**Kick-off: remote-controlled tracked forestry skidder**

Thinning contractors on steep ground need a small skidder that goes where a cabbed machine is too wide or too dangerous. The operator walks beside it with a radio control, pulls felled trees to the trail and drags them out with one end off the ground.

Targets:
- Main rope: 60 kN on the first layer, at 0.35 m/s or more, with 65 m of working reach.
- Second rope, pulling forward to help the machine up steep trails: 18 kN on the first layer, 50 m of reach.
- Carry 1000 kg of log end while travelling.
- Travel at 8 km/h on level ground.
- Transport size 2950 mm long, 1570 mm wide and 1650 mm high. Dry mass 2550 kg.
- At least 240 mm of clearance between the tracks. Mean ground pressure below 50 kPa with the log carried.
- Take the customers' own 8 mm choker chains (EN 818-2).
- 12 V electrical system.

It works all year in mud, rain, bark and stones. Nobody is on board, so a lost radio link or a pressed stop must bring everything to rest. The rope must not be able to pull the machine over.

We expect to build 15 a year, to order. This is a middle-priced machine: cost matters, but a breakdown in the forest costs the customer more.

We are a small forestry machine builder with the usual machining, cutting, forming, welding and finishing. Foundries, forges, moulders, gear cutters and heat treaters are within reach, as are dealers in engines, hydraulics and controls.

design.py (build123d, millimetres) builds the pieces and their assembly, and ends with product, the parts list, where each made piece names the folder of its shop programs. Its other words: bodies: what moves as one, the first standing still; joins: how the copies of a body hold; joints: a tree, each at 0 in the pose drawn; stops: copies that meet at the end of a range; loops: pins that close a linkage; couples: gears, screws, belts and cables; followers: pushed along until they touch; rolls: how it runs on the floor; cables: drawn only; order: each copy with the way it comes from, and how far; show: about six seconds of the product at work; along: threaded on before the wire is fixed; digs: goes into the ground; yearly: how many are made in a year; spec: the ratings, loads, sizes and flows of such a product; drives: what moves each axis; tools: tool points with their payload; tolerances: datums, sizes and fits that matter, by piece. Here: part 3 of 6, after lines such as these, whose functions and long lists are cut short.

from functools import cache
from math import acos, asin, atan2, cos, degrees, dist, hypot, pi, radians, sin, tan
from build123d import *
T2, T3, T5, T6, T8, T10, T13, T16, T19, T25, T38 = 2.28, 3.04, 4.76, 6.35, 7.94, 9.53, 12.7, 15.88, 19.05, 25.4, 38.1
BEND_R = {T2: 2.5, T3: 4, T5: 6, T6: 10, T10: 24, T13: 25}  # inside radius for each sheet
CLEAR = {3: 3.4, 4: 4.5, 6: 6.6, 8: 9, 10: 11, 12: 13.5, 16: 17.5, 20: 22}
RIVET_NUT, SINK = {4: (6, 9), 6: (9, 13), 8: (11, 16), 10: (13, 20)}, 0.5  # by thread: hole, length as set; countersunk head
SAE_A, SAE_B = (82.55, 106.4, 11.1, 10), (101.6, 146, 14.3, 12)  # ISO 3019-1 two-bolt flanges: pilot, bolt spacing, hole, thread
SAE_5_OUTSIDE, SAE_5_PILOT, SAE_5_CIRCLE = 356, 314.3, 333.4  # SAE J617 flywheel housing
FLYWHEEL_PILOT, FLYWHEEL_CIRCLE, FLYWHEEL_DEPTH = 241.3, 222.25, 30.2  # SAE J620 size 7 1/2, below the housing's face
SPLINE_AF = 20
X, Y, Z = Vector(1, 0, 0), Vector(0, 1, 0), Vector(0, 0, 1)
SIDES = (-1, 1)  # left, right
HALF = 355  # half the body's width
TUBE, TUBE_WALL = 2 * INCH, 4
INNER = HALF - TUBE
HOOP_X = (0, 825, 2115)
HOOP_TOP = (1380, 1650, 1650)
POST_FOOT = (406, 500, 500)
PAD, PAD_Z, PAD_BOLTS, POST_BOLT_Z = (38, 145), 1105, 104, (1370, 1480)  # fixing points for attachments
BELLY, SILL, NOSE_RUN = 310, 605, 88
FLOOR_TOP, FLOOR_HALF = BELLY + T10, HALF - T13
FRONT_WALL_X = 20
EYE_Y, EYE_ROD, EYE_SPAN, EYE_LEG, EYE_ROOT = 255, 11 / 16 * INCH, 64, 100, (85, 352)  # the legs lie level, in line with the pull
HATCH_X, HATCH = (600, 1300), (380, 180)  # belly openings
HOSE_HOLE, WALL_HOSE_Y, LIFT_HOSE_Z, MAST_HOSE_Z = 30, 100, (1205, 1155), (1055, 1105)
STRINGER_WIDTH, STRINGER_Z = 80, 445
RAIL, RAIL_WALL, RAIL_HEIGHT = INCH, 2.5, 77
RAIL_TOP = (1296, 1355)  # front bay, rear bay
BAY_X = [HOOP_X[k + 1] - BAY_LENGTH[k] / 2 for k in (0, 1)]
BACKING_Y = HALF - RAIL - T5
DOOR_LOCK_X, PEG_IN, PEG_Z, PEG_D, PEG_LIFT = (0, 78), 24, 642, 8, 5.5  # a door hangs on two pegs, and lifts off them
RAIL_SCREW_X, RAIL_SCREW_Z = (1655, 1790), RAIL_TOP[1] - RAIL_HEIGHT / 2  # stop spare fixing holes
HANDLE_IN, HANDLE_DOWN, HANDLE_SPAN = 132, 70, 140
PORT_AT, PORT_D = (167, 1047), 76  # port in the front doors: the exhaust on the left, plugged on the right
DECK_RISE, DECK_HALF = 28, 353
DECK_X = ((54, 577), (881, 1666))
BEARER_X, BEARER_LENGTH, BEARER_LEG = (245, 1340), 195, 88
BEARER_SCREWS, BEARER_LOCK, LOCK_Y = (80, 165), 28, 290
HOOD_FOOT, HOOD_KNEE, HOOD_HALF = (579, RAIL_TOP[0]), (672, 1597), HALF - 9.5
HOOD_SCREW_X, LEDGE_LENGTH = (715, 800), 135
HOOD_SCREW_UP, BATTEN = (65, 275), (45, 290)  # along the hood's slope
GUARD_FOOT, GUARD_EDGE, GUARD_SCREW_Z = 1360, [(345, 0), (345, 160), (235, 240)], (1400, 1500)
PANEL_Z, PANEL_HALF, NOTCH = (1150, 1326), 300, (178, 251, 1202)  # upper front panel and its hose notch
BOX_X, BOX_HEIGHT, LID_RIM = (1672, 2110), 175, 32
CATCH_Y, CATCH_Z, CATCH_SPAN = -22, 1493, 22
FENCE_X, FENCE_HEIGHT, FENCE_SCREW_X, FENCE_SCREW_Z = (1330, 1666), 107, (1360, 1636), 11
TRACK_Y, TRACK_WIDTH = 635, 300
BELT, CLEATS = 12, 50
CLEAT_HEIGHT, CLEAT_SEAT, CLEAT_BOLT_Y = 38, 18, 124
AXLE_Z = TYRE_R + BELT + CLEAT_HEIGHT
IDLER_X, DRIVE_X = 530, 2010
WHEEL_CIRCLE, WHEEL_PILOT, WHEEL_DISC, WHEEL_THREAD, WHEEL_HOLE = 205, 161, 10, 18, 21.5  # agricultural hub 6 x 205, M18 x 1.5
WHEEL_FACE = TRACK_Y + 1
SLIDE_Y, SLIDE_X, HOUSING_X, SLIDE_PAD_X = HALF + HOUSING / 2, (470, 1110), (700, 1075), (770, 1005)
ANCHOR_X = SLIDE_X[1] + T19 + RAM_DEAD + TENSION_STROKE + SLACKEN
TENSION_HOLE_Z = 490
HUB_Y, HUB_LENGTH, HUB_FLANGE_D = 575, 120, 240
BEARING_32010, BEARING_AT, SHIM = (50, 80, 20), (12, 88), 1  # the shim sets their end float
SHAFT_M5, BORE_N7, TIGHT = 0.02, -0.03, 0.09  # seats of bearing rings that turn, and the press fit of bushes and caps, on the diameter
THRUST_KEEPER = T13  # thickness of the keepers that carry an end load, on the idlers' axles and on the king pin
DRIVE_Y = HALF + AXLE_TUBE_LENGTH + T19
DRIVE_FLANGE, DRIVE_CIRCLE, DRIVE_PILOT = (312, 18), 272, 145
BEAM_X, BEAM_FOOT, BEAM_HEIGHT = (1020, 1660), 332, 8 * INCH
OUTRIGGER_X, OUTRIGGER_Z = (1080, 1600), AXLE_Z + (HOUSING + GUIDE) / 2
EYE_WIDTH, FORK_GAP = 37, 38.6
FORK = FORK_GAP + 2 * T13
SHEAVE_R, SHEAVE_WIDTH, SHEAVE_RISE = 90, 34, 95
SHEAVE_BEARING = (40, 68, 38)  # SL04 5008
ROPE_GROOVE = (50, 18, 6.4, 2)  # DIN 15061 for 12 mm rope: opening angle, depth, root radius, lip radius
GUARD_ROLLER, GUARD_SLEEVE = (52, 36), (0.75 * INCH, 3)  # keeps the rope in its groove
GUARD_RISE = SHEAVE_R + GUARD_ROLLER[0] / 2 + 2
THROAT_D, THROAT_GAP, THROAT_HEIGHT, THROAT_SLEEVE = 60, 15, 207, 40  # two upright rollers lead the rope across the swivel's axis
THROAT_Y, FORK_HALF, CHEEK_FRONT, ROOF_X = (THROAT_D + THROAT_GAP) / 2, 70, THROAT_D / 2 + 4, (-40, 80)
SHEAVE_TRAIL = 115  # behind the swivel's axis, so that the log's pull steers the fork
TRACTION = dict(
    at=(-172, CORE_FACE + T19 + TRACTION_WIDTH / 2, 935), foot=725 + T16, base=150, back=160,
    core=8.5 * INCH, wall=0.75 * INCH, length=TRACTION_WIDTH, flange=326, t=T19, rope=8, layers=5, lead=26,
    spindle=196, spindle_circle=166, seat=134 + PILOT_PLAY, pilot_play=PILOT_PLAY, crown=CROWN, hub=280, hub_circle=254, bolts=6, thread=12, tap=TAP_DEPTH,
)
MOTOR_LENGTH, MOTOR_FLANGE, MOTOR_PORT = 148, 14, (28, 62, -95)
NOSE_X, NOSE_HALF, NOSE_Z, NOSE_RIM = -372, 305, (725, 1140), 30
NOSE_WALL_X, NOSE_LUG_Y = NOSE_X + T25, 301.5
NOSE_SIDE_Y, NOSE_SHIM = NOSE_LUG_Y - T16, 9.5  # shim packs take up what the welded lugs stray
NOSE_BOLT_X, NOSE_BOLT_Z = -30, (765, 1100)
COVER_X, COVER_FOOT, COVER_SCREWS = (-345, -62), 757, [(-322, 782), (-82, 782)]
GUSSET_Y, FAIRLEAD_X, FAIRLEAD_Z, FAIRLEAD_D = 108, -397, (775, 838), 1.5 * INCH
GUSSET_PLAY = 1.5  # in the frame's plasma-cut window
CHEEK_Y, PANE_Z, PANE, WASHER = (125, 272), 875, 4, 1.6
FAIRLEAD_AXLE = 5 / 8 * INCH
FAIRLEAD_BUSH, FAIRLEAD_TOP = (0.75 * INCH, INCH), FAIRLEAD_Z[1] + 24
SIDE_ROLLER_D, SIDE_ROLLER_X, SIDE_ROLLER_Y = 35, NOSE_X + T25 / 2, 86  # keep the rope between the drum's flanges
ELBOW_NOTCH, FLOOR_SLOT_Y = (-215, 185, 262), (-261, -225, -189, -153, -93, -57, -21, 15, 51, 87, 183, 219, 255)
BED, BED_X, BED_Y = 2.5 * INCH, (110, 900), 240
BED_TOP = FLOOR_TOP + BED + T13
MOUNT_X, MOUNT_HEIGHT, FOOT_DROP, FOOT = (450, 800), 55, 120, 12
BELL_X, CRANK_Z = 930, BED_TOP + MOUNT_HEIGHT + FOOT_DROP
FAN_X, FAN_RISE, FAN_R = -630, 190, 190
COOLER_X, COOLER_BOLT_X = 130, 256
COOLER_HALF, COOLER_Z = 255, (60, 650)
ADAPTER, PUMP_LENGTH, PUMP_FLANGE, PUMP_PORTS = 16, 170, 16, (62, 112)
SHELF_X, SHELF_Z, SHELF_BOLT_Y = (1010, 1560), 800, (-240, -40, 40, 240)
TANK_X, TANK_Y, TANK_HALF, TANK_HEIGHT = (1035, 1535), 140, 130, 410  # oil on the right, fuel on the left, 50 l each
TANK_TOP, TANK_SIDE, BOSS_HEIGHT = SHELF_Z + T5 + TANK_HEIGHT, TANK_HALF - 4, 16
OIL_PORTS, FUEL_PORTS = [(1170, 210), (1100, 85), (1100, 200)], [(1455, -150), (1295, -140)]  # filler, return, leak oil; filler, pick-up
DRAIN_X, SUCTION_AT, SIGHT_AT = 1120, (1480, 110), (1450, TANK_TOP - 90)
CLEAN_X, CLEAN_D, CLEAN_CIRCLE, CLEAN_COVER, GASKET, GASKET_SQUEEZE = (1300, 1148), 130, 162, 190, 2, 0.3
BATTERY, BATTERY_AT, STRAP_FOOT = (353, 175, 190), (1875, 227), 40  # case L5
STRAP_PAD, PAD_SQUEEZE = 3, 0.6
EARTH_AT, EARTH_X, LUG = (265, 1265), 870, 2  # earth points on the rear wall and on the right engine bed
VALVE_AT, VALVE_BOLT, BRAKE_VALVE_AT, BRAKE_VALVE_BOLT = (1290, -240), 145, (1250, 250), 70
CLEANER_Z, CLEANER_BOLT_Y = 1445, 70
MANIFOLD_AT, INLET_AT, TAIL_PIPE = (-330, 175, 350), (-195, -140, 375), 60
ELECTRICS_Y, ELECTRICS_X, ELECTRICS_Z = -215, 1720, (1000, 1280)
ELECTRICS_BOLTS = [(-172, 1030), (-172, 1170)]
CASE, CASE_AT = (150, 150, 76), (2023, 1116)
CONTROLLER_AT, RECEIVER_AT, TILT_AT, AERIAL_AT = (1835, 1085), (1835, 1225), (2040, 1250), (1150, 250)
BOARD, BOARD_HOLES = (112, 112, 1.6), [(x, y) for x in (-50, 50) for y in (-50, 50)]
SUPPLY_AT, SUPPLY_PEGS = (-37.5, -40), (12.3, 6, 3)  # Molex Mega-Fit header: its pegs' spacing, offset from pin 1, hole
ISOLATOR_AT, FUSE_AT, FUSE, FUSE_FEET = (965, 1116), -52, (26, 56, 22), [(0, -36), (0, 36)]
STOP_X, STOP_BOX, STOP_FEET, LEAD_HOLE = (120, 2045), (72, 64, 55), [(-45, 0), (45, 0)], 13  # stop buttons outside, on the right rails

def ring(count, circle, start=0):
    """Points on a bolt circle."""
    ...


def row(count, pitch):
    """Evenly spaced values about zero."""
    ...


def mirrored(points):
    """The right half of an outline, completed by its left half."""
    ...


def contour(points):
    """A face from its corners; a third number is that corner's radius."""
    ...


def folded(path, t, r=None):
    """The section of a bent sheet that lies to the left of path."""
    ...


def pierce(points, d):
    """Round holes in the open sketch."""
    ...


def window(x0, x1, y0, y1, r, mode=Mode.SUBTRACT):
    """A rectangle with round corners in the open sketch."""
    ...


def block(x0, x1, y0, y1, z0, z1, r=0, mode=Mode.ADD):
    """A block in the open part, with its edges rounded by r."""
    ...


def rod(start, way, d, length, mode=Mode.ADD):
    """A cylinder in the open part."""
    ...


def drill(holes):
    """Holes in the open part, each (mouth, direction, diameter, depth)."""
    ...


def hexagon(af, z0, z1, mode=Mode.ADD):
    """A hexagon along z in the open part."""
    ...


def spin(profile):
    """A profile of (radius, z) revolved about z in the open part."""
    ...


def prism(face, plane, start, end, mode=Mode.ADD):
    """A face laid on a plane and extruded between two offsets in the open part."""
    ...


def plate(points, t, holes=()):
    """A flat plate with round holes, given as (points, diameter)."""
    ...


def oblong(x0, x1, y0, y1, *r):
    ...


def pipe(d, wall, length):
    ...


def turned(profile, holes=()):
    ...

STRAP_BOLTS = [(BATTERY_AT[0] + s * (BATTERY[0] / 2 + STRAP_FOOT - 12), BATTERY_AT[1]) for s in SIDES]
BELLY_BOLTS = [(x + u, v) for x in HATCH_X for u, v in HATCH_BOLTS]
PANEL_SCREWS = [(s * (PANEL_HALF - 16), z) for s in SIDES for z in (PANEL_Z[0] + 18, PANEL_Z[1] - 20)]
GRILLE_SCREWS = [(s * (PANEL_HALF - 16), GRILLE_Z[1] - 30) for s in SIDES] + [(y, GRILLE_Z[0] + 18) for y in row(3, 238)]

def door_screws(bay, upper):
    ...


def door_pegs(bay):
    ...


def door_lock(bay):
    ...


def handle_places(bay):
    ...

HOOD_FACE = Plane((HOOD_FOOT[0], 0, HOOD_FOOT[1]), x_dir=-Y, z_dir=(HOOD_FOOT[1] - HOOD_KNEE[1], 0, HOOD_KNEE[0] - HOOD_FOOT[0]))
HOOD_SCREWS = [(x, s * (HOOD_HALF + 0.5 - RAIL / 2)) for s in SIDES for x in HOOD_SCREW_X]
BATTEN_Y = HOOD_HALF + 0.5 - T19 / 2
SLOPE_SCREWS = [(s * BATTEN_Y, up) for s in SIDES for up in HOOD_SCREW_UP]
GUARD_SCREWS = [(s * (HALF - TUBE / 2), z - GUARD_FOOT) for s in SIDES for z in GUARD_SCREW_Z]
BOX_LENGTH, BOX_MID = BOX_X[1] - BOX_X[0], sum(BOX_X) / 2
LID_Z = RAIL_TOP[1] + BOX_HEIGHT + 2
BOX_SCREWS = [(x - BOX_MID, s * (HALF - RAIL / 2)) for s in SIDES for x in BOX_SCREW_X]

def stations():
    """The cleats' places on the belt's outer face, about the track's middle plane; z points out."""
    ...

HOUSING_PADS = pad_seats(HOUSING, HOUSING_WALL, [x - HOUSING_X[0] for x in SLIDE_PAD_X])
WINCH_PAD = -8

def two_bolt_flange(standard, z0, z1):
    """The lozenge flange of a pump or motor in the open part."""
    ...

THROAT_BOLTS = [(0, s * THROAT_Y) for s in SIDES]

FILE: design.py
def make_fork_cheek():
    x, top = SHEAVE_TRAIL, SHEAVE_RISE + GUARD_RISE + 22
    edge = [
        (CHEEK_FRONT, 0), (x + 4, 0), (x + 52, SHEAVE_RISE, 50), (x + 20, top, 16), (x - 24, top, 10), (ROOF_X[1] + 2, THROAT_HEIGHT), (CHEEK_FRONT, THROAT_HEIGHT),
    ]
    return plate(edge, T13, [([(x, SHEAVE_RISE)], SHEAVE_BEARING[0]), ([(x, SHEAVE_RISE + GUARD_RISE)], CLEAR[12])])


def make_fork_web():
    return plate(oblong(0, FORK_HALF - FORK / 2, 0, THROAT_HEIGHT), T13)


def make_fork_roof():
    return plate(oblong(*ROOF_X, -FORK_HALF, FORK_HALF, 12), T13, [(THROAT_BOLTS, 20.5)])


def make_guard_sleeve():
    return pipe(*GUARD_SLEEVE, FORK_GAP)


def groove_flank(rise):
    """Half the rope groove's width at this height above its root."""
    angle, root = radians(ROPE_GROOVE[0] / 2), ROPE_GROOVE[2]
    return (root + (rise - root) * sin(angle)) / cos(angle)


def make_sheave():
    w, r, (angle, depth, root, lip) = SHEAVE_WIDTH / 2, (SHEAVE_BEARING[1] + BORE_N7) / 2, ROPE_GROOVE
    half = [(r, w - 0.5), (r + 0.5, w), (SHEAVE_R - 1, w), (SHEAVE_R, w - 1), (SHEAVE_R, groove_flank(depth), lip)]
    apex = SHEAVE_R - depth + root - root / sin(radians(angle / 2))
    return turned([*half, (apex, 0, root), *((p[0], -p[1], *p[2:]) for p in reversed(half))])


def make_sheave_race():
    """The inner ring of the sheave's bearing; its rollers are drawn as a rib."""
    bore, _, width = SHEAVE_BEARING
    half = [(bore / 2, width / 2), (25, width / 2), (25, 14), (30, 14)]
    return turned(half + [(r, -z) for r, z in reversed(half)])


def make_sheave_bearing():
    _, outside, width = SHEAVE_BEARING
    half = [(outside / 2, width / 2 - 0.5), (25.1, width / 2 - 0.5), (25.1, 14.1), (30.05, 14.1)]
    return turned(half + [(r, -z) for r, z in reversed(half)])


def guide_roller(d, bore, length):
    """A plain roller that stands on z = 0."""
    return turned([(bore / 2, 0), (d / 2 - 1, 0), (d / 2, 1), (d / 2, length - 1), (d / 2 - 1, length), (bore / 2, length)])


# ================================================================ nose box
NOSE_OPEN = (NOSE_Z[0] + NOSE_RIM, NOSE_Z[1] - NOSE_RIM)
CHEEK_SCREWS = [(CHEEK_Y[1] - 14, z) for z in (NOSE_OPEN[0] + 22, NOSE_OPEN[1] - 22)]
PANE_SCREWS = [(y, NOSE_Z[1] - 16) for y in row(3, 81)]
NOSE_SIDE_TOP = NOSE_Z[1] - 10
ELBOW_AT = [(TRACTION["at"][0] + s * MOTOR_PORT[0] * 0.8, TRACTION["at"][1] - WINCH_PAD - MOTOR_PORT[2]) for s in SIDES]


def make_nose_frame():
    (low, high), y = NOSE_Z, NOSE_HALF
    with BuildPart() as part:
        with BuildSketch():
            add(contour(mirrored([(y - 8, low), (y, low + 8), (y, high - 24), (y - 24, high)])))
            window(NOSE_RIM - y, y - NOSE_RIM, *NOSE_OPEN, 3)
            pierce(PANE_SCREWS, 6)
        extrude(amount=T25)
        drill([((s * SIDE_ROLLER_Y, low, T25 / 2), Y, 12, NOSE_RIM) for s in SIDES])
    return part.part


def make_nose_floor():
    with BuildPart() as part:
        with BuildSketch():
            add(contour(oblong(NOSE_WALL_X, -6, -NOSE_LUG_Y, NOSE_LUG_Y)))
            for y in FLOOR_SLOT_Y:
                window(-290, -75, y - 12, y + 12, 8)  # air for the cooler
        extrude(amount=T16)
    return part.part


def make_nose_side():
    with BuildPart() as part:
        with BuildSketch():
            add(contour(oblong(NOSE_WALL_X, -6, NOSE_Z[0] + T16, NOSE_SIDE_TOP)))
            window(-300, -75, 825, 1060, 30)  # reaches the motor and the bearing
            pierce([(NOSE_BOLT_X, z) for z in NOSE_BOLT_Z], 16)
            pierce(COVER_SCREWS, 6)
        extrude(amount=T16)
    return part.part


def make_nose_wall():
    with BuildPart() as part:
        with BuildSketch():
            add(contour(oblong(-NOSE_SIDE_Y, NOSE_SIDE_Y, NOSE_Z[0] + T16, NOSE_SIDE_TOP)))
            window(2 - GUSSET_Y, GUSSET_Y - 2, NOSE_OPEN[0], FAIRLEAD_TOP, 3)
            window(-88, 88, PANE_Z + 15, NOSE_OPEN[1] - 40, 12)
            pierce([(s * y, z) for s in SIDES for y, z in CHEEK_SCREWS], 6)
        extrude(amount=T6)
    return part.part


def make_nose_cheek():
    return plate(oblong(*CHEEK_Y, NOSE_OPEN[0] + 3, NOSE_OPEN[1] - 3, 3), T2, [(CHEEK_SCREWS, CLEAR[6])])


def make_nose_pane():
    return plate(oblong(4 - GUSSET_Y, GUSSET_Y - 4, PANE_Z, NOSE_Z[1] - 3, 4), PANE, [(PANE_SCREWS, CLEAR[6])])

def make_nose_cover():
    y, top = NOSE_LUG_Y + T2, NOSE_Z[1] - 2
    with BuildPart() as part:
        prism(folded([(y, COVER_FOOT), (y, top), (-y, top), (-y, COVER_FOOT)], T2), Plane.YZ, *COVER_X)
        drill([((x, s * y, z), -s * Y, CLEAR[6], T2) for s in SIDES for x, z in COVER_SCREWS])
        block(ELBOW_NOTCH[0], COVER_X[1], *ELBOW_NOTCH[1:], top - T2, top, mode=Mode.SUBTRACT)  # lifts off past the hoses
    return part.part


def make_fairlead_gusset():
    low, high, tip = NOSE_OPEN[0], NOSE_OPEN[1] - GUSSET_PLAY, FAIRLEAD_X - 21
    edge = [(NOSE_WALL_X, low), (NOSE_WALL_X, high), (NOSE_X - 2, high), (tip, 865, 20), (tip, low)]
    return plate(edge, T10, [([(FAIRLEAD_X, z) for z in FAIRLEAD_Z], CLEAR[10])])


def make_fairlead_sill():
    return plate([(NOSE_X, -135), (NOSE_X, 135), (FAIRLEAD_X - 23, 135, 16), (FAIRLEAD_X - 23, -135, 16)], T6)


def make_fairlead_roof():
    return plate(oblong(FAIRLEAD_X - 15, NOSE_WALL_X, -GUSSET_Y, GUSSET_Y), T6, [([(SIDE_ROLLER_X, s * SIDE_ROLLER_Y) for s in SIDES], 12.5)])


def make_fairlead_roller():
    r, end, seat, bore = FAIRLEAD_D / 2, GUSSET_Y - 1, (FAIRLEAD_BUSH[0] + BORE_N7) / 2, CLEAR[16] / 2
    half = [(bore, end - FAIRLEAD_BUSH[1]), (seat, end - FAIRLEAD_BUSH[1]), (seat, end - 0.5), (seat + 0.5, end), (r - 1, end), (r, end - 1)]
    return turned(half + [(x, -z) for x, z in reversed(half)])


def make_fairlead_axle():
    with BuildPart() as part:
        Cylinder(FAIRLEAD_AXLE / 2, 2 * GUSSET_Y)
        drill([((0, 0, s * GUSSET_Y), -s * Z, 10, 26) for s in SIDES])
    return part.part


ELBOW_RISE = NOSE_Z[1] + 14 - TRACTION["at"][2] - MOTOR_PORT[1]
ELBOW_WAY = Vector(1, 0, 1).normalized()


def hose_elbow(thread, af, d):
    """Its pipe of diameter d rises through the nose box's lid, and ends in the hose's ferrule."""
    with BuildPart() as part:
        rod((0, 0, -14), Z, thread, 14)
        hexagon(af, 0, 10)
        rod((0, 0, 10), Z, d, ELBOW_RISE - 10)
        with Locations((0, 0, ELBOW_RISE)):
            Sphere(d / 2 + 2)
        rod((0, 0, ELBOW_RISE), ELBOW_WAY, d, 12)
        rod(Z * ELBOW_RISE + ELBOW_WAY * 12, ELBOW_WAY, af + 1, 30)
    return part.part


# ================================================================ engine, pumps and tanks
BELL_TAPS = [((0, y, z), -X, 10, 22) for y, z in ring(8, SAE_5_CIRCLE, 22.5)]
FLYWHEEL_TAPS = [((-FLYWHEEL_DEPTH, y, z), -X, 8, 16) for y, z in ring(8, FLYWHEEL_CIRCLE, 22.5)]
FAN_TAPS = [((FAN_X, y, FAN_RISE + z), X, 6, 14) for y, z in ring(4, 56, 45)]
MANIFOLD_TAPS = [((MANIFOLD_AT[0] + s * 42, *MANIFOLD_AT[1:]), -Z, 10, 18) for s in SIDES]
ENGINE_FEET = [(x - BELL_X, s * BED_Y) for s in SIDES for x in MOUNT_X]


def make_engine():
    """Four-cylinder diesel; the origin is on the crankshaft at the SAE 5 housing's face."""
    with BuildPart() as part:
        block(-560, -95, -120, 120, -95, 255, 14)  # crankcase
        block(-530, -140, -105, 105, -205, -80, 22)  # sump
        block(-545, -105, -105, 105, 245, 345, 8)  # head
        block(-525, -125, -62, 62, 330, 410, 22)  # rocker cover
        rod((-470, 0, 405), Z, 48, 22)
        block(-592, -550, -150, 125, -70, 235, 12)  # gear case
        rod((0, 0, 0), -X, SAE_5_OUTSIDE, 100)  # flywheel housing
        rod((-590, 0, 0), -X, 140, 26)  # crank pulley
        rod((-590, 0, FAN_RISE), -X, 110, 26)  # water pump pulley
        rod((FAN_X, 0, FAN_RISE), X, 76, 16)
        rod((-590, 165, 150), X, 120, 150)  # alternator
        rod((-590, 165, 150), -X, 68, 26)
        prism(contour([(-70, -5, 60), (-55, 250, 50), (205, 180, 30), (60, -85, 60)]), Plane.YZ, -612, -598)  # fan belt's run
        rod((-98, 160, 20), -X, 95, 190)  # starter
        rod((-110, 165, 85), -X, 52, 110)
        block(-500, -160, 100, 205, 285, 335, 18)  # exhaust manifold
        block(MANIFOLD_AT[0] - 58, MANIFOLD_AT[0] + 58, 145, 205, 322, MANIFOLD_AT[2])
        block(-500, -160, -175, -100, 280, 340, 18)  # inlet manifold
        rod(INLET_AT, -Z, 52, 40)
        block(-500, -290, -190, -115, 90, 225, 10)  # injection pump with throttle and stop solenoids
        rod((-290, -155, 190), X, 40, 70)
        rod((-215, -115, 40), -Y, 85, 105)  # oil filter
        rod((-558, 0, 230), Z, 38, 115)  # thermostat outlet
        for x, y in ENGINE_FEET:
            block(x - 38, x + 38, min(y, y * 0.4) - 28 * (y < 0), max(y, y * 0.4) + 28 * (y > 0), -FOOT_DROP, FOOT - FOOT_DROP)
            block(x - 8, x + 8, min(y * 0.8, y * 0.4), max(y * 0.8, y * 0.4), -FOOT_DROP, -50)
        rod((0, 0, 0), -X, SAE_5_PILOT, FLYWHEEL_DEPTH - 6, Mode.SUBTRACT)
        drill([((0, 0, 0), -X, FLYWHEEL_PILOT, FLYWHEEL_DEPTH), *BELL_TAPS, *FLYWHEEL_TAPS, *FAN_TAPS, *MANIFOLD_TAPS, (MANIFOLD_AT, -Z, 44, 35)])
        drill([((x, y, -FOOT_DROP), Z, CLEAR[12], FOOT) for x, y in ENGINE_FEET])
    return part.part


def make_fan():
    with BuildPart() as part:
        spin([(0, 0), (62, 0), (62, 36), (54, 36), (54, 5), (0, 5)])
        for k in range(7):
            blade = Rot(0, 0, k * 360 / 7) * Pos(0, 0, 18) * Rot(22, 0, 0) * contour([(54, -22), (FAN_R - 5, -42, 14), (FAN_R - 5, 42, 14), (54, 22)])
            extrude(blade, amount=1.5, both=True)
        drill([((x, y, 0), Z, CLEAR[6], 5) for x, y in ring(4, 56, 45)])
    return part.part


MOUNT_TAP = [((0, 0, MOUNT_HEIGHT), -Z, 12, 18)]
MOUNT_STUD = [((0, 0, 0), -Z, 12, 16)]


def make_engine_mount():
    h = MOUNT_HEIGHT
    return turned([(0, -16), (6, -16), (6, 0), (30, 0), (30, 5), (25, h / 2, 40), (30, h - 5), (30, h), (0, h)], MOUNT_TAP)


def make_cooler():
    """Radiator with the oil cooler ahead of it and the fan cowl behind; it stands on z = 0."""
    mid, bolt = CRANK_Z + FAN_RISE - BED_TOP, COOLER_BOLT_X - COOLER_X
    with BuildPart() as part:
        block(0, 90, -250, 250, 110, 600)
        for low, high in ((COOLER_Z[0], 115), (595, COOLER_Z[1])):
            block(-3, 93, -COOLER_HALF, COOLER_HALF, low, high, 10)  # header tanks
        block(-50, 0, -230, 230, 130, 580)
        for y in row(22, 20):
            block(-50, -46, y - 4, y + 4, 150, 560, mode=Mode.SUBTRACT)  # fins
        block(90, 112, -235, 235, 135, 590)
        rod((112, 0, mid), X, 2 * FAN_R + 24, 33)
        rod((90, 0, mid), X, 2 * FAN_R + 16, 55, Mode.SUBTRACT)
        rod((45, -150, COOLER_Z[1]), Z, 50, 20)
        for s in SIDES:
            block(10, bolt + 20, s * BED_Y - 26, s * BED_Y + 26, 0, 8)
            block(20, 70, s * BED_Y - 12, s * BED_Y + 12, 8, 70)
        drill([((bolt, s * BED_Y, 0), Z, CLEAR[12], 8) for s in SIDES])
    return part.part


def make_silencer():
    """Stands on the manifold's flange; its tail pipe passes the port of the left front door with 8 of air all round."""
    rise = PORT_AT[1] - CRANK_Z - MANIFOLD_AT[2]
    tail, out = (BAY_X[0] + PORT_AT[0] - BELL_X - MANIFOLD_AT[0], 0, rise), HALF + 5 + MANIFOLD_AT[1]
    with BuildPart() as part:
        add(plate(oblong(-56, 56, -28, 28, 14), 10, [([(s * 42, 0) for s in SIDES], CLEAR[10])]))
        rod((0, 0, 10), Z, 48, rise - 10)
        rod((-200, 0, rise), X, 130, 370)
        rod(tail, -Y, TAIL_PIPE, out)
        rod((-197, 0, rise), X, 126, 364, Mode.SUBTRACT)  # its baffles and spark screen are left out
        drill([((0, 0, 0), Z, 44, rise), (tail, -Y, TAIL_PIPE - 4, out)])
    return part.part


def make_air_cleaner():
    """Its bracket bears on x = 0."""
    rise = CLEANER_Z - RAIL_TOP[1] + TUBE / 2
    with BuildPart() as part:
        rod((-88, -170, rise), Y, 150, 330)
        rod((-88, 160, rise), Y, 160, 45)
        rod((-88, -170, rise), -Y, 52, 35)
        rod((-88, -120, rise), -Z, 52, 105)
        block(-5, 0, -95, 95, -20, rise)
        for s in SIDES:
            block(-60, 0, s * 25 - 12, s * 25 + 12, rise - 55, rise)
        drill([((0, s * CLEANER_BOLT_Y, 0), -X, CLEAR[8], 5) for s in SIDES])
    return part.part


def make_coupling():
    r = FLYWHEEL_PILOT / 2 - 0.05
    with BuildPart() as part:
        spin([(0, 0), (r, 0), (r, 8), (95, 8), (90, 24), (32, 24), (32, 36), (0, 36)])
        drill([((x, y, 0), Z, CLEAR[8], 8) for x, y in ring(8, FLYWHEEL_CIRCLE, 22.5)])
        hexagon(SPLINE_AF, 0, 36, Mode.SUBTRACT)
    return part.part


ADAPTER_TAPS = [((x, y, ADAPTER), -Z, 12, ADAPTER) for x, y in ring(2, SAE_B[1])]


def make_pump_adapter():
    """Its spigot centres the pumps on the SAE 5 housing."""
    bore, pilot, rim = SAE_B[0] / 2, SAE_5_PILOT / 2 - 0.05, SAE_5_OUTSIDE / 2
    profile = [(bore, 0), (pilot - 8, 0), (pilot - 8, -5), (pilot, -5), (pilot, 0), (rim, 0), (rim, ADAPTER), (bore, ADAPTER)]
    return turned(profile, ADAPTER_TAPS + [((x, y, 0), Z, CLEAR[10], ADAPTER) for x, y in ring(8, SAE_5_CIRCLE, 22.5)])


def pump_pad(standard):
    return [((s * standard[1] / 2, 0, PUMP_LENGTH), -Z, standard[3], 20) for s in SIDES]


def pump_nose(standard):
    two_bolt_flange(standard, 0, PUMP_FLANGE)
    rod((0, 0, 0), -Z, standard[0] - 0.05, 8)
    hexagon(SPLINE_AF, -44, -8)
    drill([((s * standard[1] / 2, 0, 0), Z, standard[2], PUMP_FLANGE) for s in SIDES])


GAUGE_PORT, INLET_PORT = [((0, 112, 100), -Y, 14, 14)], [((46, -34, 46), -X, 33, 16)]


def piston_pump(through, ports=()):
    """Variable axial-piston pump along z, y up, with a through drive for the next pump."""
    with BuildPart() as part:
        pump_nose(SAE_B)
        block(-52, 52, -68, 68, PUMP_FLANGE - 2, PUMP_LENGTH - 18, 10)
        two_bolt_flange(through, PUMP_LENGTH - 20, PUMP_LENGTH)
        block(-40, 40, 60, 112, 40, 120, 5)  # servo with its two solenoids
        rod((-82, 90, 80), X, 36, 164)
        for s, z in zip(SIDES, PUMP_PORTS):
            rod((-66, -42, z), X, 36, 132)  # ports
            rod((25 * s, -60, PUMP_PORTS[0]), -Y, 34, 20)
        drill([((0, 0, PUMP_LENGTH), -Z, through[0], 9), *pump_pad(through), *ports])
        hexagon(SPLINE_AF, PUMP_LENGTH - 46, PUMP_LENGTH, Mode.SUBTRACT)
    return part.part


def make_gear_pump():
    with BuildPart() as part:
        pump_nose(SAE_A)
        for low, high in ((PUMP_FLANGE - 2, 72), (70, 130)):
            block(-38, 38, -62, 42, low, high, 8)
            rod((-46, -34, high - 26), X, 30, 84)
        rod((30, -34, 46), X, 44, 16)  # common inlet
        drill(INLET_PORT)
    return part.part


def make_suction_elbow():
    """Screws into the gear pump at z = 0; its hose tail points along y."""
    reach = SUCTION_AT[1] - INLET_PORT[0][0][0]
    with BuildPart() as part:
        rod((0, 0, 0), -Z, 33, 14)
        rod((0, 0, 0), Z, 41, reach)
        block(-22, 22, -22, 22, reach - 22, reach + 22, 10)
        rod((0, 0, reach), Y, 38, 55)
    return part.part


def make_pressure_sensor():
    with BuildPart() as part:
        rod((0, 0, 0), -Z, 14, 12)
        hexagon(22, 0, 12)
        rod((0, 0, 12), Z, 20, 40)
    return part.part


def tank_floor(s, holes=()):
    """Each tank has a floor of its own, so that the torch reaches every seam from outside."""
    bolts = [(x, y) for x in SHELF_X for y in SHELF_BOLT_Y if s * y > 0]
    edge = oblong(SHELF_X[0] - 25, SHELF_X[1] + 25, s * TANK_Y - TANK_HALF - 8, s * TANK_Y + TANK_HALF + 8, 15)
    return plate(edge, T5, [(bolts, CLEAR[10]), ([(DRAIN_X, s * TANK_Y)], 36), *holes])


def make_tank_floor():
    return tank_floor(-1)


def make_oil_tank_floor():
    return tank_floor(1, [([SUCTION_AT], 52)])


def tank_shell(s, ports, clean):
    """Top, front and back; the origin is on its top, in the middle of its front edge."""
    h, (start, end) = TANK_HEIGHT, TANK_X
    with BuildPart() as part:
        prism(folded([(end - start, -h), (end - start, 0), (0, 0), (0, -h)], T3), Plane.XZ, -TANK_HALF, TANK_HALF)
        drill([((x - start, y - s * TANK_Y, 0), -Z, 36, T3) for x, y in ports] + [((clean - start, 0, 0), -Z, CLEAN_D, T3)])
    return part.part


def make_oil_tank():
    return tank_shell(1, OIL_PORTS, CLEAN_X[0])


def make_fuel_tank():
    return tank_shell(-1, FUEL_PORTS, CLEAN_X[1])


def tank_end(holes=()):
    """Closes one side of a shell."""
    front, back = TANK_X[0] + T3, TANK_X[1] - T3
    return plate([(front, -TANK_HEIGHT), (back, -TANK_HEIGHT), (back, -T3, BEND_R[T3]), (front, -T3, BEND_R[T3])], T3, holes)


def make_tank_end():
    return tank_end()


def make_tank_gauge_end():
    return tank_end([([(SIGHT_AT[0], SIGHT_AT[1] - TANK_TOP)], 36)])


def make_tank_baffle():
    """One parts the returning oil from the suction, and two keep the fuel from surging off its pick-up; its lower corners are open."""
    y = TANK_SIDE - T3 - 1
    return plate(mirrored([(y - 50, 0), (y, 50), (y, 250)]), T3)


def clean_out(t, hole, bore=CLEAN_D):
    with BuildPart() as part:
        with BuildSketch():
            Circle(CLEAN_COVER / 2)
            pierce(ring(6, CLEAN_CIRCLE), hole)
            if bore:
                pierce([(0, 0)], bore)
        extrude(amount=t)
    return part.part


def make_tank_ring():
    """The tank's own sheet closes its tapped holes."""
    return clean_out(T13, 8)


def make_tank_cover():
    return clean_out(T5, CLEAR[8], 0)


def port_boss(thread, d):
    return turned([(thread / 2, 0), (d / 2, 0), (d / 2, BOSS_HEIGHT - 1), (d / 2 - 1, BOSS_HEIGHT), (thread / 2, BOSS_HEIGHT)])


def make_tank_boss():
    """An M33 x 2 port with a flat sealing face, to ISO 9974-1."""
    return port_boss(33, 50)


def make_suction_boss():
    """An M48 x 2 port to ISO 9974-1."""
    return port_boss(48, 68)


def make_strainer():
    """Screws into its boss, with the mesh inside the tank; the mesh is drawn as slots."""
    with BuildPart() as part:
        spin([(0, -190), (22, -190), (22, -14), (24, -14), (24, 0), (32, 0), (32, 12), (21, 12), (21, 50), (19, 50), (19, -186), (0, -186)])
        for turn in (0, 90):
            add(Solid.make_box(50, 18, 130, Plane((-25, -9, -175))).rotate(Axis.Z, turn), mode=Mode.SUBTRACT)
    return part.part


PORT_THREAD = [((0, 0, 0), -Z, 33, 14)]


def tank_fitting(d, height, dip):
    """Screws into a tank boss; dip is what hangs in the tank."""
    return turned([(0, -dip), (14, -dip), (14, -14), (16.5, -14), (16.5, 0), (24, 0), (24, 8), (d / 2, 8), (d / 2, height, 6), (0, height)])


# ================================================================ valves and electrics
ACCUMULATOR_PORT, TENSION_GAUGE_PORT = [((92, 0, 110), -Z, 22, 16)], [((70, 55, 80), -Y, 14, 14)]
VALVE_SECTIONS, VALVE_HALF = [-100 + 42 * k for k in range(4)], VALVE_BOLT - 20


def make_valve_block():
    with BuildPart() as part:
        block(-VALVE_BOLT - 15, VALVE_BOLT + 15, -30, 30, 0, 8)
        block(-VALVE_HALF, VALVE_HALF, -55, 55, 4, 110, 3)
        for x in VALVE_SECTIONS:
            block(x - 19, x + 19, -34, 34, 106, 155, 3)
            rod((x, -78, 133), Y, 36, 156)
        drill([((s * VALVE_BOLT, 0, 0), Z, CLEAR[8], 8) for s in SIDES] + ACCUMULATOR_PORT + TENSION_GAUGE_PORT)
    return part.part


def make_brake_valve():
    """Two 3/2 valves in one block: one for the tracks' brakes, one for the main winch's."""
    with BuildPart() as part:
        block(-BRAKE_VALVE_BOLT - 12, BRAKE_VALVE_BOLT + 12, -20, 20, 0, 8)
        block(-55, 55, -35, 35, 4, 70, 3)
        for x in row(2, 50):
            rod((x, 12, 70), Z, 36, 55)
        drill([((s * BRAKE_VALVE_BOLT, 0, 0), Z, CLEAR[8], 8) for s in SIDES])
    return part.part


def make_accumulator():
    return turned([(0, -14), (11, -14), (11, 0), (17, 0), (17, 22), (42, 30, 18), (42, 125, 30), (10, 130), (10, 142), (0, 142)])


BATTERY_POSTS = [(s * 145, -55) for s in SIDES]


def make_battery():
    l, w, h = BATTERY
    with BuildPart() as part:
        block(-l / 2, l / 2, -w / 2, w / 2, 0, h, 6)
        for x, y in BATTERY_POSTS:
            rod((x, y, h - 2), Z, 18, 18)
    return part.part


def make_battery_strap():
    x, h = BATTERY[0] / 2 + 0.3, BATTERY[2] + STRAP_PAD - PAD_SQUEEZE
    with BuildPart() as part:
        prism(folded([(-x - STRAP_FOOT, 0), (-x, 0), (-x, h), (x, h), (x, 0), (x + STRAP_FOOT, 0)], T3), Plane.XZ, -20, 20)
        drill([((u - BATTERY_AT[0], 0, 0), Z, CLEAR[6], T3) for u, _ in STRAP_BOLTS])
    return part.part


def make_strap_pad():
    return plate(oblong(-150, 150, -20, 20), STRAP_PAD)


def make_earth_lug():
    with BuildPart() as part:
        add(plate(oblong(-11, 16, -10, 10, 5), LUG, [([(0, 0)], 10.5)]))
        rod((14, 0, 7.5), X, 14, 23)
    return part.part


def make_isolator():
    """Bears on z = 0 from behind; its key stands through the bracket."""
    with BuildPart() as part:
        prism(contour(oblong(-22, 22, -40, 40, 12)), Plane.XY, -5, 0)
        rod((0, 0, -5), -Z, 42, 30)
        rod((0, 0, 0), Z, 22, 32)
        drill([((0, s * 30, 0), -Z, CLEAR[6], 5) for s in SIDES])
    return part.part


CASE_FEET = [(x, y) for x in row(2, 130) for y in row(2, CASE[1] + 18)]
CASE_LID_TAPS = [((x, y, CASE[2]), -Z, 4, 14) for x in row(2, CASE[0] - 16) for y in row(2, CASE[1] - 16)]
BOARD_Z = 10
BOARD_TAPS = [((x, y, BOARD_Z), -Z, 3, 7) for x, y in BOARD_HOLES]
GLANDS, GLAND_Z = row(6, 20), 36
GLAND_PLUGS = [SUPPLY_AT, (-16.5, -42), (12, -42), (44, -20), (44, 18), (44, 0)]  # on the board: J1 to J4, J6, J7
CONTROLLER, RECEIVER = (190, 120, 42), (150, 80, 40)
CONTROLLER_FEET = [(x, y) for x in row(2, 160) for y in row(2, CONTROLLER[1] + 16)]
RECEIVER_FEET = [(x, 0) for x in row(2, RECEIVER[0] + 18)]
TILT, TILT_FEET = (60, 40, 25), [(x, 0) for x in row(2, 78)]
UNITS = ((CASE_AT, CASE_FEET), (CONTROLLER_AT, CONTROLLER_FEET), (RECEIVER_AT, RECEIVER_FEET), (TILT_AT, TILT_FEET))
ELECTRICS_TAPS = [(x + u, z + v) for (x, z), feet in UNITS for u, v in feet]


def make_electrics_panel():
    """Its face is z = 0; x and y are the machine's length and height."""
    wall = HOOP_X[2]
    with BuildPart() as part:
        prism(folded([(wall, -65), (wall, 0), (ELECTRICS_X, 0)], T5), Plane.XZ, -ELECTRICS_Z[1], -ELECTRICS_Z[0])
        drill([((x, z, 0), -Z, 4, T5) for x, z in ELECTRICS_TAPS])
        drill([((wall, z, ELECTRICS_Y - y), -X, CLEAR[8], T5) for y, z in ELECTRICS_BOLTS])
    return part.part


def sealed_unit(size, feet):
    l, w, h = size
    block(-l / 2, l / 2, -w / 2, w / 2, 0, h)
    for x, y in feet:
        block(x - 10, x + 10, y - 10, y + 10, 0, 4)
    drill([((x, y, 0), Z, CLEAR[4], 4) for x, y in feet])


def boxed(size, feet):
    with BuildPart() as part:
        sealed_unit(size, feet)
    return part.part


def make_stop_box():
    h = STOP_BOX[2]
    with BuildPart() as part:
        sealed_unit(STOP_BOX, STOP_FEET)
        spin([(0, h), (15, h), (15, h + 16), (20, h + 16), (20, h + 28, 6), (0, h + 30)])
        rod((0, 0, 0), -Z, LEAD_HOLE - 0.5, 14)  # cable gland
    return part.part


def make_aerial():
    """Its foot bears on z = 0."""
    return turned([(0, -18), (8, -18), (8, 0), (17, 0), (17, 10), (8, 18), (8, 55), (2.5, 60), (2.5, 175), (0, 175)])


def make_relay_case():
    l, w, h = CASE
    with BuildPart() as part:
        sealed_unit(CASE, CASE_FEET)
        block(3 - l / 2, l / 2 - 3, 3 - w / 2, w / 2 - 3, 3, h, mode=Mode.SUBTRACT)
        for (x, y, _), *_ in CASE_LID_TAPS:
            rod((x, y, 0), Z, 14, h)
        for x, y in BOARD_HOLES:
            rod((x, y, 0), Z, 8, BOARD_Z)
        for x in GLANDS:
            rod((x, 2 - w / 2, GLAND_Z), -Y, 19, 20)
        drill(CASE_LID_TAPS + BOARD_TAPS + [((x, 4 - w / 2, GLAND_Z), -Y, 10.5, 24) for x in GLANDS])
    return part.part


BUTTON_THREAD, BUTTON_NUT = [((0, 0, 4), -Z, 22, 12)], [((0, 0, 0), Z, 22, 6)]


def make_relay_lid():
    holes = [([p[:2] for p, *_ in CASE_LID_TAPS], CLEAR[4]), ([(0, 0)], 22.3)]
    return plate(oblong(-CASE[0] / 2, CASE[0] / 2, -CASE[1] / 2, CASE[1] / 2, 4), 4, holes)


def make_stop_button():
    return turned([(0, -28), (10, -28), (10, -8), (11, -8), (11, 4), (15, 4), (15, 20), (20, 20), (20, 32, 6), (0, 34)])


def make_relay_board():
    (x, y), (spacing, offset, hole) = SUPPLY_AT, SUPPLY_PEGS
    pegs = [(x + u, y - offset) for u in row(2, spacing)]
    return plate(oblong(-BOARD[0] / 2, BOARD[0] / 2, -BOARD[1] / 2, BOARD[1] / 2), BOARD[2], [(BOARD_HOLES, 3.2), (pegs, hole)])


def make_controller():
    l, w, h = CONTROLLER
    with BuildPart() as part:
        sealed_unit(CONTROLLER, CONTROLLER_FEET)
        for x in row(9, 18):
            block(x - 2, x + 2, -45, 45, h, h + 6)  # cooling ribs
        block(-l / 2 - 18, -l / 2, -50, 50, 8, 36)  # keyed 70-pin socket
    return part.part


def make_receiver():
    with BuildPart() as part:
        sealed_unit(RECEIVER, RECEIVER_FEET)
        rod((-50, RECEIVER[1] / 2, 22), Y, 12, 15)  # aerial socket
        rod((50, -RECEIVER[1] / 2, 22), -Y, 20, 8)  # M12 socket
    return part.part


# ================================================================ fittings and fasteners
HANDLE_TAPS = [((x, 0, 0), Z, 6, 16) for x in row(2, HANDLE_SPAN)]


def stud(d, length):
    """A thread that points down from the origin."""
    return [((0, 0, 0), -Z, d, length)]


def make_handle():
    with BuildPart() as part:
        block(-HANDLE_SPAN / 2 - 11, HANDLE_SPAN / 2 + 11, -11, 11, 22, 36, 5)
        for x in row(2, HANDLE_SPAN):
            rod((x, 0, 0), Z, 19, 26)
        drill(HANDLE_TAPS)
    return part.part


def lock(length):
    with BuildPart() as part:
        spin([(0, -length), (4, -length), (4, 0), (14, 0), (14, 3), (11, 8), (0, 8)])
        block(-4, 4, -4, 4, 2, 8, mode=Mode.SUBTRACT)  # 8 mm square key
    return part.part


def make_door_peg():
    """Its shoulder bears on z = 0, and its head holds the door."""
    neck = T2 + 0.5
    with BuildPart() as part:
        spin([(0, -9), (3, -9), (3, 0), (PEG_D / 2, 0), (PEG_D / 2, neck), (6.5, neck), (6.5, neck + 3, 1.5), (0, neck + 3)])
        hexagon(4, neck, neck + 3, Mode.SUBTRACT)
    return part.part


def make_lid_catch():
    """Bears on z = 0, with y up; its claw reaches over the lid."""
    top = LID_Z + T3 - CATCH_Z
    with BuildPart() as part:
        block(-17, 17, -7, 7, 0, 4)
        prism(contour([(-7, 2), (7, 2), (7, 5), (top, 5), (top, -12), (top + 4, -12), (top + 4, 12, 4), (-7, 14, 4)]), Plane.YZ, -6, 6)
        drill([((x, 0, 0), Z, CLEAR[4], 4) for x in row(2, CATCH_SPAN)])
    return part.part


def make_port_plug():
    r = PORT_D / 2
    return turned([(r - 5, -8), (r + 1, -8), (r + 2, -T2), (r, -T2), (r, 0), (r + 4, 0), (r + 4, 4, 2), (0, 4), (0, 1), (r - 5, 1)])


def grommet(hose, wall, hole=HOSE_HOLE):
    r, bore = hole / 2, hose / 2 + 0.1
    return turned([(bore, -4), (r + 3, -4), (r + 3, 0), (r, 0), (r, wall), (r + 1.5, wall), (r + 1, wall + 3), (bore, wall + 3)])


def rivet_nut(d):
    """Flush with z = 0; the bulge that is upset behind the wall is left out."""
    r, length = RIVET_NUT[d][0] / 2, RIVET_NUT[d][1]
    return turned([(d / 2, -length), (r, -length), (r, -SINK), (r + SINK, 0), (d / 2, 0)])


def make_grease_nipple():
    with BuildPart() as part:
        rod((0, 0, 0), -Z, 10, 8)
        hexagon(11, 0, 11)
        rod((0, 0, 6.5), X, 6.5, 14)
    return part.part


def make_washer():
    """ISO 7089 M6."""
    return pipe(12, 2.8, WASHER)


HEX_HEAD = {8: (13, 5.3), 10: (16, 6.4), 12: (18, 7.5), 16: (24, 10), 20: (30, 12.5)}  # ISO 4017: across flats, height
ROUND_HEAD = {"ISO7380": {6: (10.5, 3.3), 8: (14, 4.4)}, "ISO4762": {3: (5.5, 3), 4: (7, 4), 6: (10, 6), 10: (16, 10), 12: (18, 12)}}
LOCK_NUT = {12: (18, 10.8, 14.4), 20: (30, 18, 24)}  # ISO 7040: across flats, hexagon, overall


@cache
def fastener(name):
    standard, size = name.split(" M")
    d, *length = map(int, size.split("x"))
    with BuildPart() as part:
        if standard == "ISO7040":
            af, height, overall = LOCK_NUT[d]
            hexagon(af, 0, height)
            rod((0, 0, height), Z, 0.9 * af, overall - height)
            drill([((0, 0, 0), Z, d, overall)])
        elif standard == "ISO4017":
            rod((0, 0, 0), -Z, d, length[0])
            hexagon(HEX_HEAD[d][0], 0, HEX_HEAD[d][1])
        else:
            across, height = ROUND_HEAD[standard][d]
            crown = 0.35 * d if standard == "ISO7380" else 0.1 * d
            spin([(0, -length[0]), (d / 2, -length[0]), (d / 2, 0), (across / 2, 0), (across / 2, height - crown), (across / 2 - crown, height), (0, height)])
            hexagon(0.65 * d, 0.4 * height, height, Mode.SUBTRACT)
    return part.part


# ================================================================ where each copy stands
def aim(point, way, x_dir=None):
    return Location(Plane(point, x_dir=x_dir, z_dir=way))


def along(x, y, z, t, angle=0):
    """For a plate of thickness t that stands lengthwise, centred on y."""
    return aim((x, y + t / 2, z), -Y, X) * Rot(0, 0, angle)


def across(x, y=0, z=0):
    """Local x is the machine's y, local y is up, and local z points to the rear."""
    return aim((x, y, z), X, Y)


def outward(x, y, z):
    """Left and right, with local z pointing out and local y up."""
    return [aim((x, s * y, z), s * Y, -s * X) for s in SIDES]


def on(places, points, z=0, flip=False):
    """Places at points of each given place."""
    return [p * Pos(x, y, z) * Rot(180 * flip, 0, 0) for p in places for x, y in points]


def into(places, holes, grip):
    """Places for screws that go into tapped holes through grip of material."""
    return [p * aim(Vector(mouth) - Vector(way) * grip, -Vector(way)) for p in places for mouth, way, *_ in holes]


def fork(y):
    """The middle planes of a pair of lugs, left pair first."""
    return [s * y + u for s in SIDES for u in row(2, FORK_GAP + T13)]


HERE, CENTRE = [Location()], [(0, 0)]
at = {}  # each piece's copies, those on the left first

# hull and frame
at["Hull side"] = [along(0, s * (HALF - T13 / 2), 0, T13) for s in SIDES]
at["Floor"] = HERE
at["Belly cover"] = [Pos(x, 0, BELLY - T10) for x in HATCH_X]
at["Belly bolt"] = on(HERE, BELLY_BOLTS, BELLY - T10, True)
at["Towing eye"] = [aim((EYE_ROOT[0], s * EYE_Y, EYE_ROOT[1]), Z, Y) for s in SIDES]
at["Side guard"] = [along(0, s * (HALF + T3 / 2), 0, T3) for s in SIDES]
at["Bulkhead"] = [across(x - T13 / 2) for x in OUTRIGGER_X]
at["Axle stringer"] = [Pos(0, s * (FLOOR_HALF - STRINGER_WIDTH / 2), STRINGER_Z) for s in SIDES]
at["Rear wall"], at["Front wall"] = [across(HOOP_X[2])], [across(FRONT_WALL_X)]
at["Front post"] = [Pos(TUBE / 2, s * (HALF - TUBE / 2), POST_FOOT[0]) for s in SIDES]
at["Middle post"], at["Rear post"] = ([Pos(x + TUBE / 2, s * (HALF - TUBE / 2), POST_FOOT[1]) for s in SIDES] for x in HOOP_X[1:])
at["Post pad"] = [outward(x + TUBE / 2, HALF, PAD_Z)[side] for side in (0, 1) for x in HOOP_X[1:]]
at["Pad bolt"] = on(at["Post pad"], [(0, u) for u in row(2, PAD_BOLTS)], T6)
at["Post bolt"] = on(outward(HOOP_X[1] + TUBE / 2, HALF, 0), [(0, z) for z in POST_BOLT_Z])
at["Hoop bar"] = [aim((x + TUBE / 2, HALF, top - TUBE / 2), -Y, X) for x, top in zip(HOOP_X, HOOP_TOP)]
at["Hoop cap"] = [aim((x + TUBE / 2, s * (HALF - TUBE / 2), top - TUBE / 2), (0, s, 1), X) for x, top in zip(HOOP_X, HOOP_TOP) for s in SIDES]
at["Cross tube"] = [aim((x + TUBE / 2, INNER, z), -Y, X) for x, z in ((0, POST_FOOT[0] + TUBE / 2), (HOOP_X[2], RAIL_TOP[1] - TUBE / 2))]
at["Cleaner beam"] = [aim((HOOP_X[1] + TUBE / 2, -INNER, RAIL_TOP[1] - TUBE / 2), Y, -X)]
at["Front ledge"] = [aim((FRONT_WALL_X - T19 / 2, INNER, PANEL_Z[0] - 2 - T19 / 2), -Y, X)]
at["Ledge strip"] = [Pos(0, 0, NOSE_Z[1] - 2 - T6)]
for bay, end in enumerate(("Front", "Rear")):
    at[end + " rail"] = [
        across(HOOP_X[bay] + TUBE, s * (HALF - RAIL / 2), RAIL_TOP[bay] - drop) * Rot(0, 0, turn)
        for s in SIDES for drop, turn in ((RAIL / 2, 0), (RAIL_HEIGHT - RAIL / 2, 180))
    ]
    at[end + " backing"], at[end + " stop backing"] = ([along(BAY_X[bay], s * (BACKING_Y + T5 / 2), RAIL_TOP[bay], T5)] for s in SIDES)
    at[end + " door head"] = outward(BAY_X[bay], HALF - T2 - T10, 0)
    at[end + " door"] = outward(BAY_X[bay], HALF, 0)
    at[end + " deck"] = [Pos(DECK_X[bay][0], 0, RAIL_TOP[bay] + DECK_RISE)]
at["Hood side"] = [along(0, s * (HOOD_HALF + 0.5 + T3 / 2), 0, T3) for s in SIDES]
at["Hood ledge"] = [across(HOOP_X[1] - LEDGE_LENGTH, s * (HOOD_HALF + 0.5 - RAIL / 2), HOOD_KNEE[1] - T2 - RAIL / 2) for s in SIDES]
at["Hood batten"] = [Location(HOOD_FACE) * aim((-s * BATTEN_Y, BATTEN[0], -T2 - T19 / 2), Y, -X) for s in SIDES]
at["Stop bracket"] = [aim((x, HALF, top - RAIL_HEIGHT / 2), Y, -X) for x, top in zip(STOP_X, RAIL_TOP)]
at["Rail screw"] = [outward(x, HALF - RAIL, RAIL_SCREW_Z)[side] for side in (0, 1) for x in RAIL_SCREW_X]

at["Nose lug"] = [along(0, s * (NOSE_LUG_Y + NOSE_SHIM + T13 / 2), z, T13) for s in SIDES for z in NOSE_BOLT_Z]
at["Engine bed"] = [across(BED_X[0], s * BED_Y, FLOOR_TOP + BED / 2) for s in SIDES]
at["Bed plate"] = [Pos(0, s * BED_Y, FLOOR_TOP + BED) for s in SIDES]
at["Bed cap"] = [across(x, s * BED_Y, FLOOR_TOP + BED / 2) for s in SIDES for x in (BED_X[0] - T3, BED_X[1])]
at["Tank bearer"] = [Pos(x, 0, SHELF_Z) for x in SHELF_X]
at["Isolator bracket"] = [along(ISOLATOR_AT[0], INNER + 6 + T6 / 2, ISOLATOR_AT[1], T6)]

# doors, decks and covers
DOORS = [(at[end + " door"][side], bay) for side in (0, 1) for bay, end in enumerate(("Front", "Rear"))]
at["Handle"] = [p for door_at, bay in DOORS for p in on([door_at], handle_places(bay))]
at["Handle screw"] = into(at["Handle"], HANDLE_TAPS, T2)
at["Door screw"] = [p for door_at, bay in DOORS for p in on([door_at], door_screws(bay, True) + door_screws(bay, False))]
at["Door lock"] = [p for door_at, bay in DOORS for p in on([door_at], [door_lock(bay)])]
at["Door tab"] = [
    door_at * Pos(x, z, -T2 - T10 / 2) * Rot(0, 180 * (x < 0), 0) * Pos(0, 0, -T10 / 2) for door_at, bay in DOORS for x, z in door_screws(bay, False)
]
at["Door peg"] = [p for door_at, bay in DOORS for p in on([door_at], door_pegs(bay), -T2)]
at["Port plug"] = on(at["Front door"][1:], [PORT_AT])
at["Deck bearer"] = [Pos(x, 0, top + DECK_RISE - T2) for x, top in zip(BEARER_X, RAIL_TOP)]
at["Bearer screw"] = [outward(x + u, HALF - RAIL, top - RAIL_HEIGHT / 2)[side] for side in (0, 1) for x, top in zip(BEARER_X, RAIL_TOP) for u in BEARER_SCREWS]
at["Hood"] = [Location(HOOD_FACE)]
at["Hood screw"] = on(HERE, HOOD_SCREWS, HOOD_KNEE[1]) + on(at["Hood"], SLOPE_SCREWS)
at["Guard"] = [across(x + TUBE, 0, GUARD_FOOT) for x in HOOP_X[1:]]
at["Guard screw"] = on(at["Guard"], GUARD_SCREWS, T2)
at["Front panel"] = at["Grille"] = [across(FRONT_WALL_X - T2)]
at["Panel screw"] = on(at["Grille"], PANEL_SCREWS + GRILLE_SCREWS, 0, True)
at["Box floor"] = [Pos(BOX_MID, 0, RAIL_TOP[1])]
at["Box side"] = outward(BOX_MID, HALF - T3, RAIL_TOP[1])
at["Box end"] = [aim((x - s * T3, 0, RAIL_TOP[1]), s * X, s * Y) for s, x in zip(SIDES, BOX_X)]
at["Box bar"], at["Box lid"] = [Pos(BOX_MID, 0, LID_Z - T13)], [Pos(BOX_MID, 0, LID_Z + T3)]
at["Deck fence"] = [aim((sum(FENCE_X) / 2, DECK_HALF + T3, RAIL_TOP[1]), -Y, X)]
at["Fence screw"] = [aim((x, DECK_HALF + T3, RAIL_TOP[1] + FENCE_SCREW_Z), Y) for x in FENCE_SCREW_X]
at["Box screw"] = on(at["Box floor"], BOX_SCREWS, T3)
at["Deck lock"] = [Pos(x + BEARER_LOCK, s * LOCK_Y, top + DECK_RISE) for x, top in zip(BEARER_X, RAIL_TOP) for s in SIDES]
at["Lid lock"] = on(at["Box lid"], [(0, s * (LOCK_Y + 20)) for s in SIDES])
at["Lid catch"] = [aim((BOX_X[0], CATCH_Y, CATCH_Z), -X, -Y)]
at["Catch screw"] = on(at["Lid catch"], [(x, 0) for x in row(2, CATCH_SPAN)], 4)

# running gear
at["Belt"] = [Pos(0, s * TRACK_Y, 0) for s in SIDES]
STATIONS = [belt * Location(p) for belt in at["Belt"] for p in stations()]
at["Cleat"] = [p * across(-T25 / 2) for p in STATIONS]
at["Guide horn"] = [p * aim((s * T25 / 2, s * CLEAT_BOLT_Y, -BELT), -s * X, s * Y) for p in STATIONS for s in SIDES]
at["Cleat bolt"] = on(STATIONS, [(0, s * CLEAT_BOLT_Y) for s in SIDES], CLEAT_SEAT)
at["Tyre"] = at["Rim"] = outward(IDLER_X, TRACK_Y, AXLE_Z) + outward(DRIVE_X, TRACK_Y, AXLE_Z)
at["Wheel bolt"] = on(at["Rim"], ring(6, WHEEL_CIRCLE), WHEEL_FACE - TRACK_Y + WHEEL_DISC)
at["Slide housing"] = [across(HOUSING_X[0], s * SLIDE_Y, AXLE_Z) for s in SIDES]
at["Slide shim"] = [housing * aim(middle + way * wall, way, Z) for housing in at["Slide housing"] for middle, way, _, wall in HOUSING_PADS]
at["Slide pad"] = on(at["Slide shim"], CENTRE, T2)
for name, x in (("Idler slide", SLIDE_X[0]), ("Slide lid", SLIDE_X[0] - T5), ("Slide foot", SLIDE_X[1]), ("Ram anchor", ANCHOR_X)):
    at[name] = [across(x, s * SLIDE_Y, AXLE_Z) for s in SIDES]
at["Tension barrel"] = [aim((ANCHOR_X, s * SLIDE_Y, AXLE_Z), -X, -Y) for s in SIDES]
at["Tension rod"] = [aim((SLIDE_X[1] + T19, s * SLIDE_Y, AXLE_Z), -X, -Y) for s in SIDES]
at["Hose grommet"] = outward(ANCHOR_X - 40, FLOOR_HALF, TENSION_HOLE_Z)
at["Stub axle"] = at["Idler hub"] = outward(IDLER_X, HUB_Y, AXLE_Z)
at["Hub seal"] = on(at["Idler hub"], CENTRE, 1)
at["Bearing cone"] = at["Bearing cup"] = [hub * p for hub in at["Idler hub"] for p in (Pos(0, 0, BEARING_AT[0]), Pos(0, 0, BEARING_AT[1] + BEARING_32010[2]) * Rot(180, 0, 0))]
at["Hub keeper"] = on(at["Idler hub"], CENTRE, BEARING_AT[1] + BEARING_32010[2])
at["Hub shim"] = on(at["Hub keeper"], CENTRE, -SHIM)
at["Hub bolt"] = on(at["Hub keeper"], CENTRE, THRUST_KEEPER)
at["Hub cap"] = on(at["Idler hub"], CENTRE, HUB_LENGTH)
at["Axle tube"], at["Axle flange"] = outward(DRIVE_X, HALF, AXLE_Z), outward(DRIVE_X, DRIVE_Y - T19, AXLE_Z)
at["Travel spindle"] = at["Travel hub"] = outward(DRIVE_X, DRIVE_Y, AXLE_Z)
at["Travel motor"] = at["Travel shaft"] = at["Travel sun"] = on(at["Travel spindle"], CENTRE, -5)
at["Spindle bolt"] = on(at["Travel spindle"], ring(6, DRIVE_CIRCLE), DRIVE_FLANGE[1])
at["Track beam"] = [across(BEAM_X[0], s * TRACK_Y, BEAM_FOOT + BEAM_HEIGHT / 2) for s in SIDES]
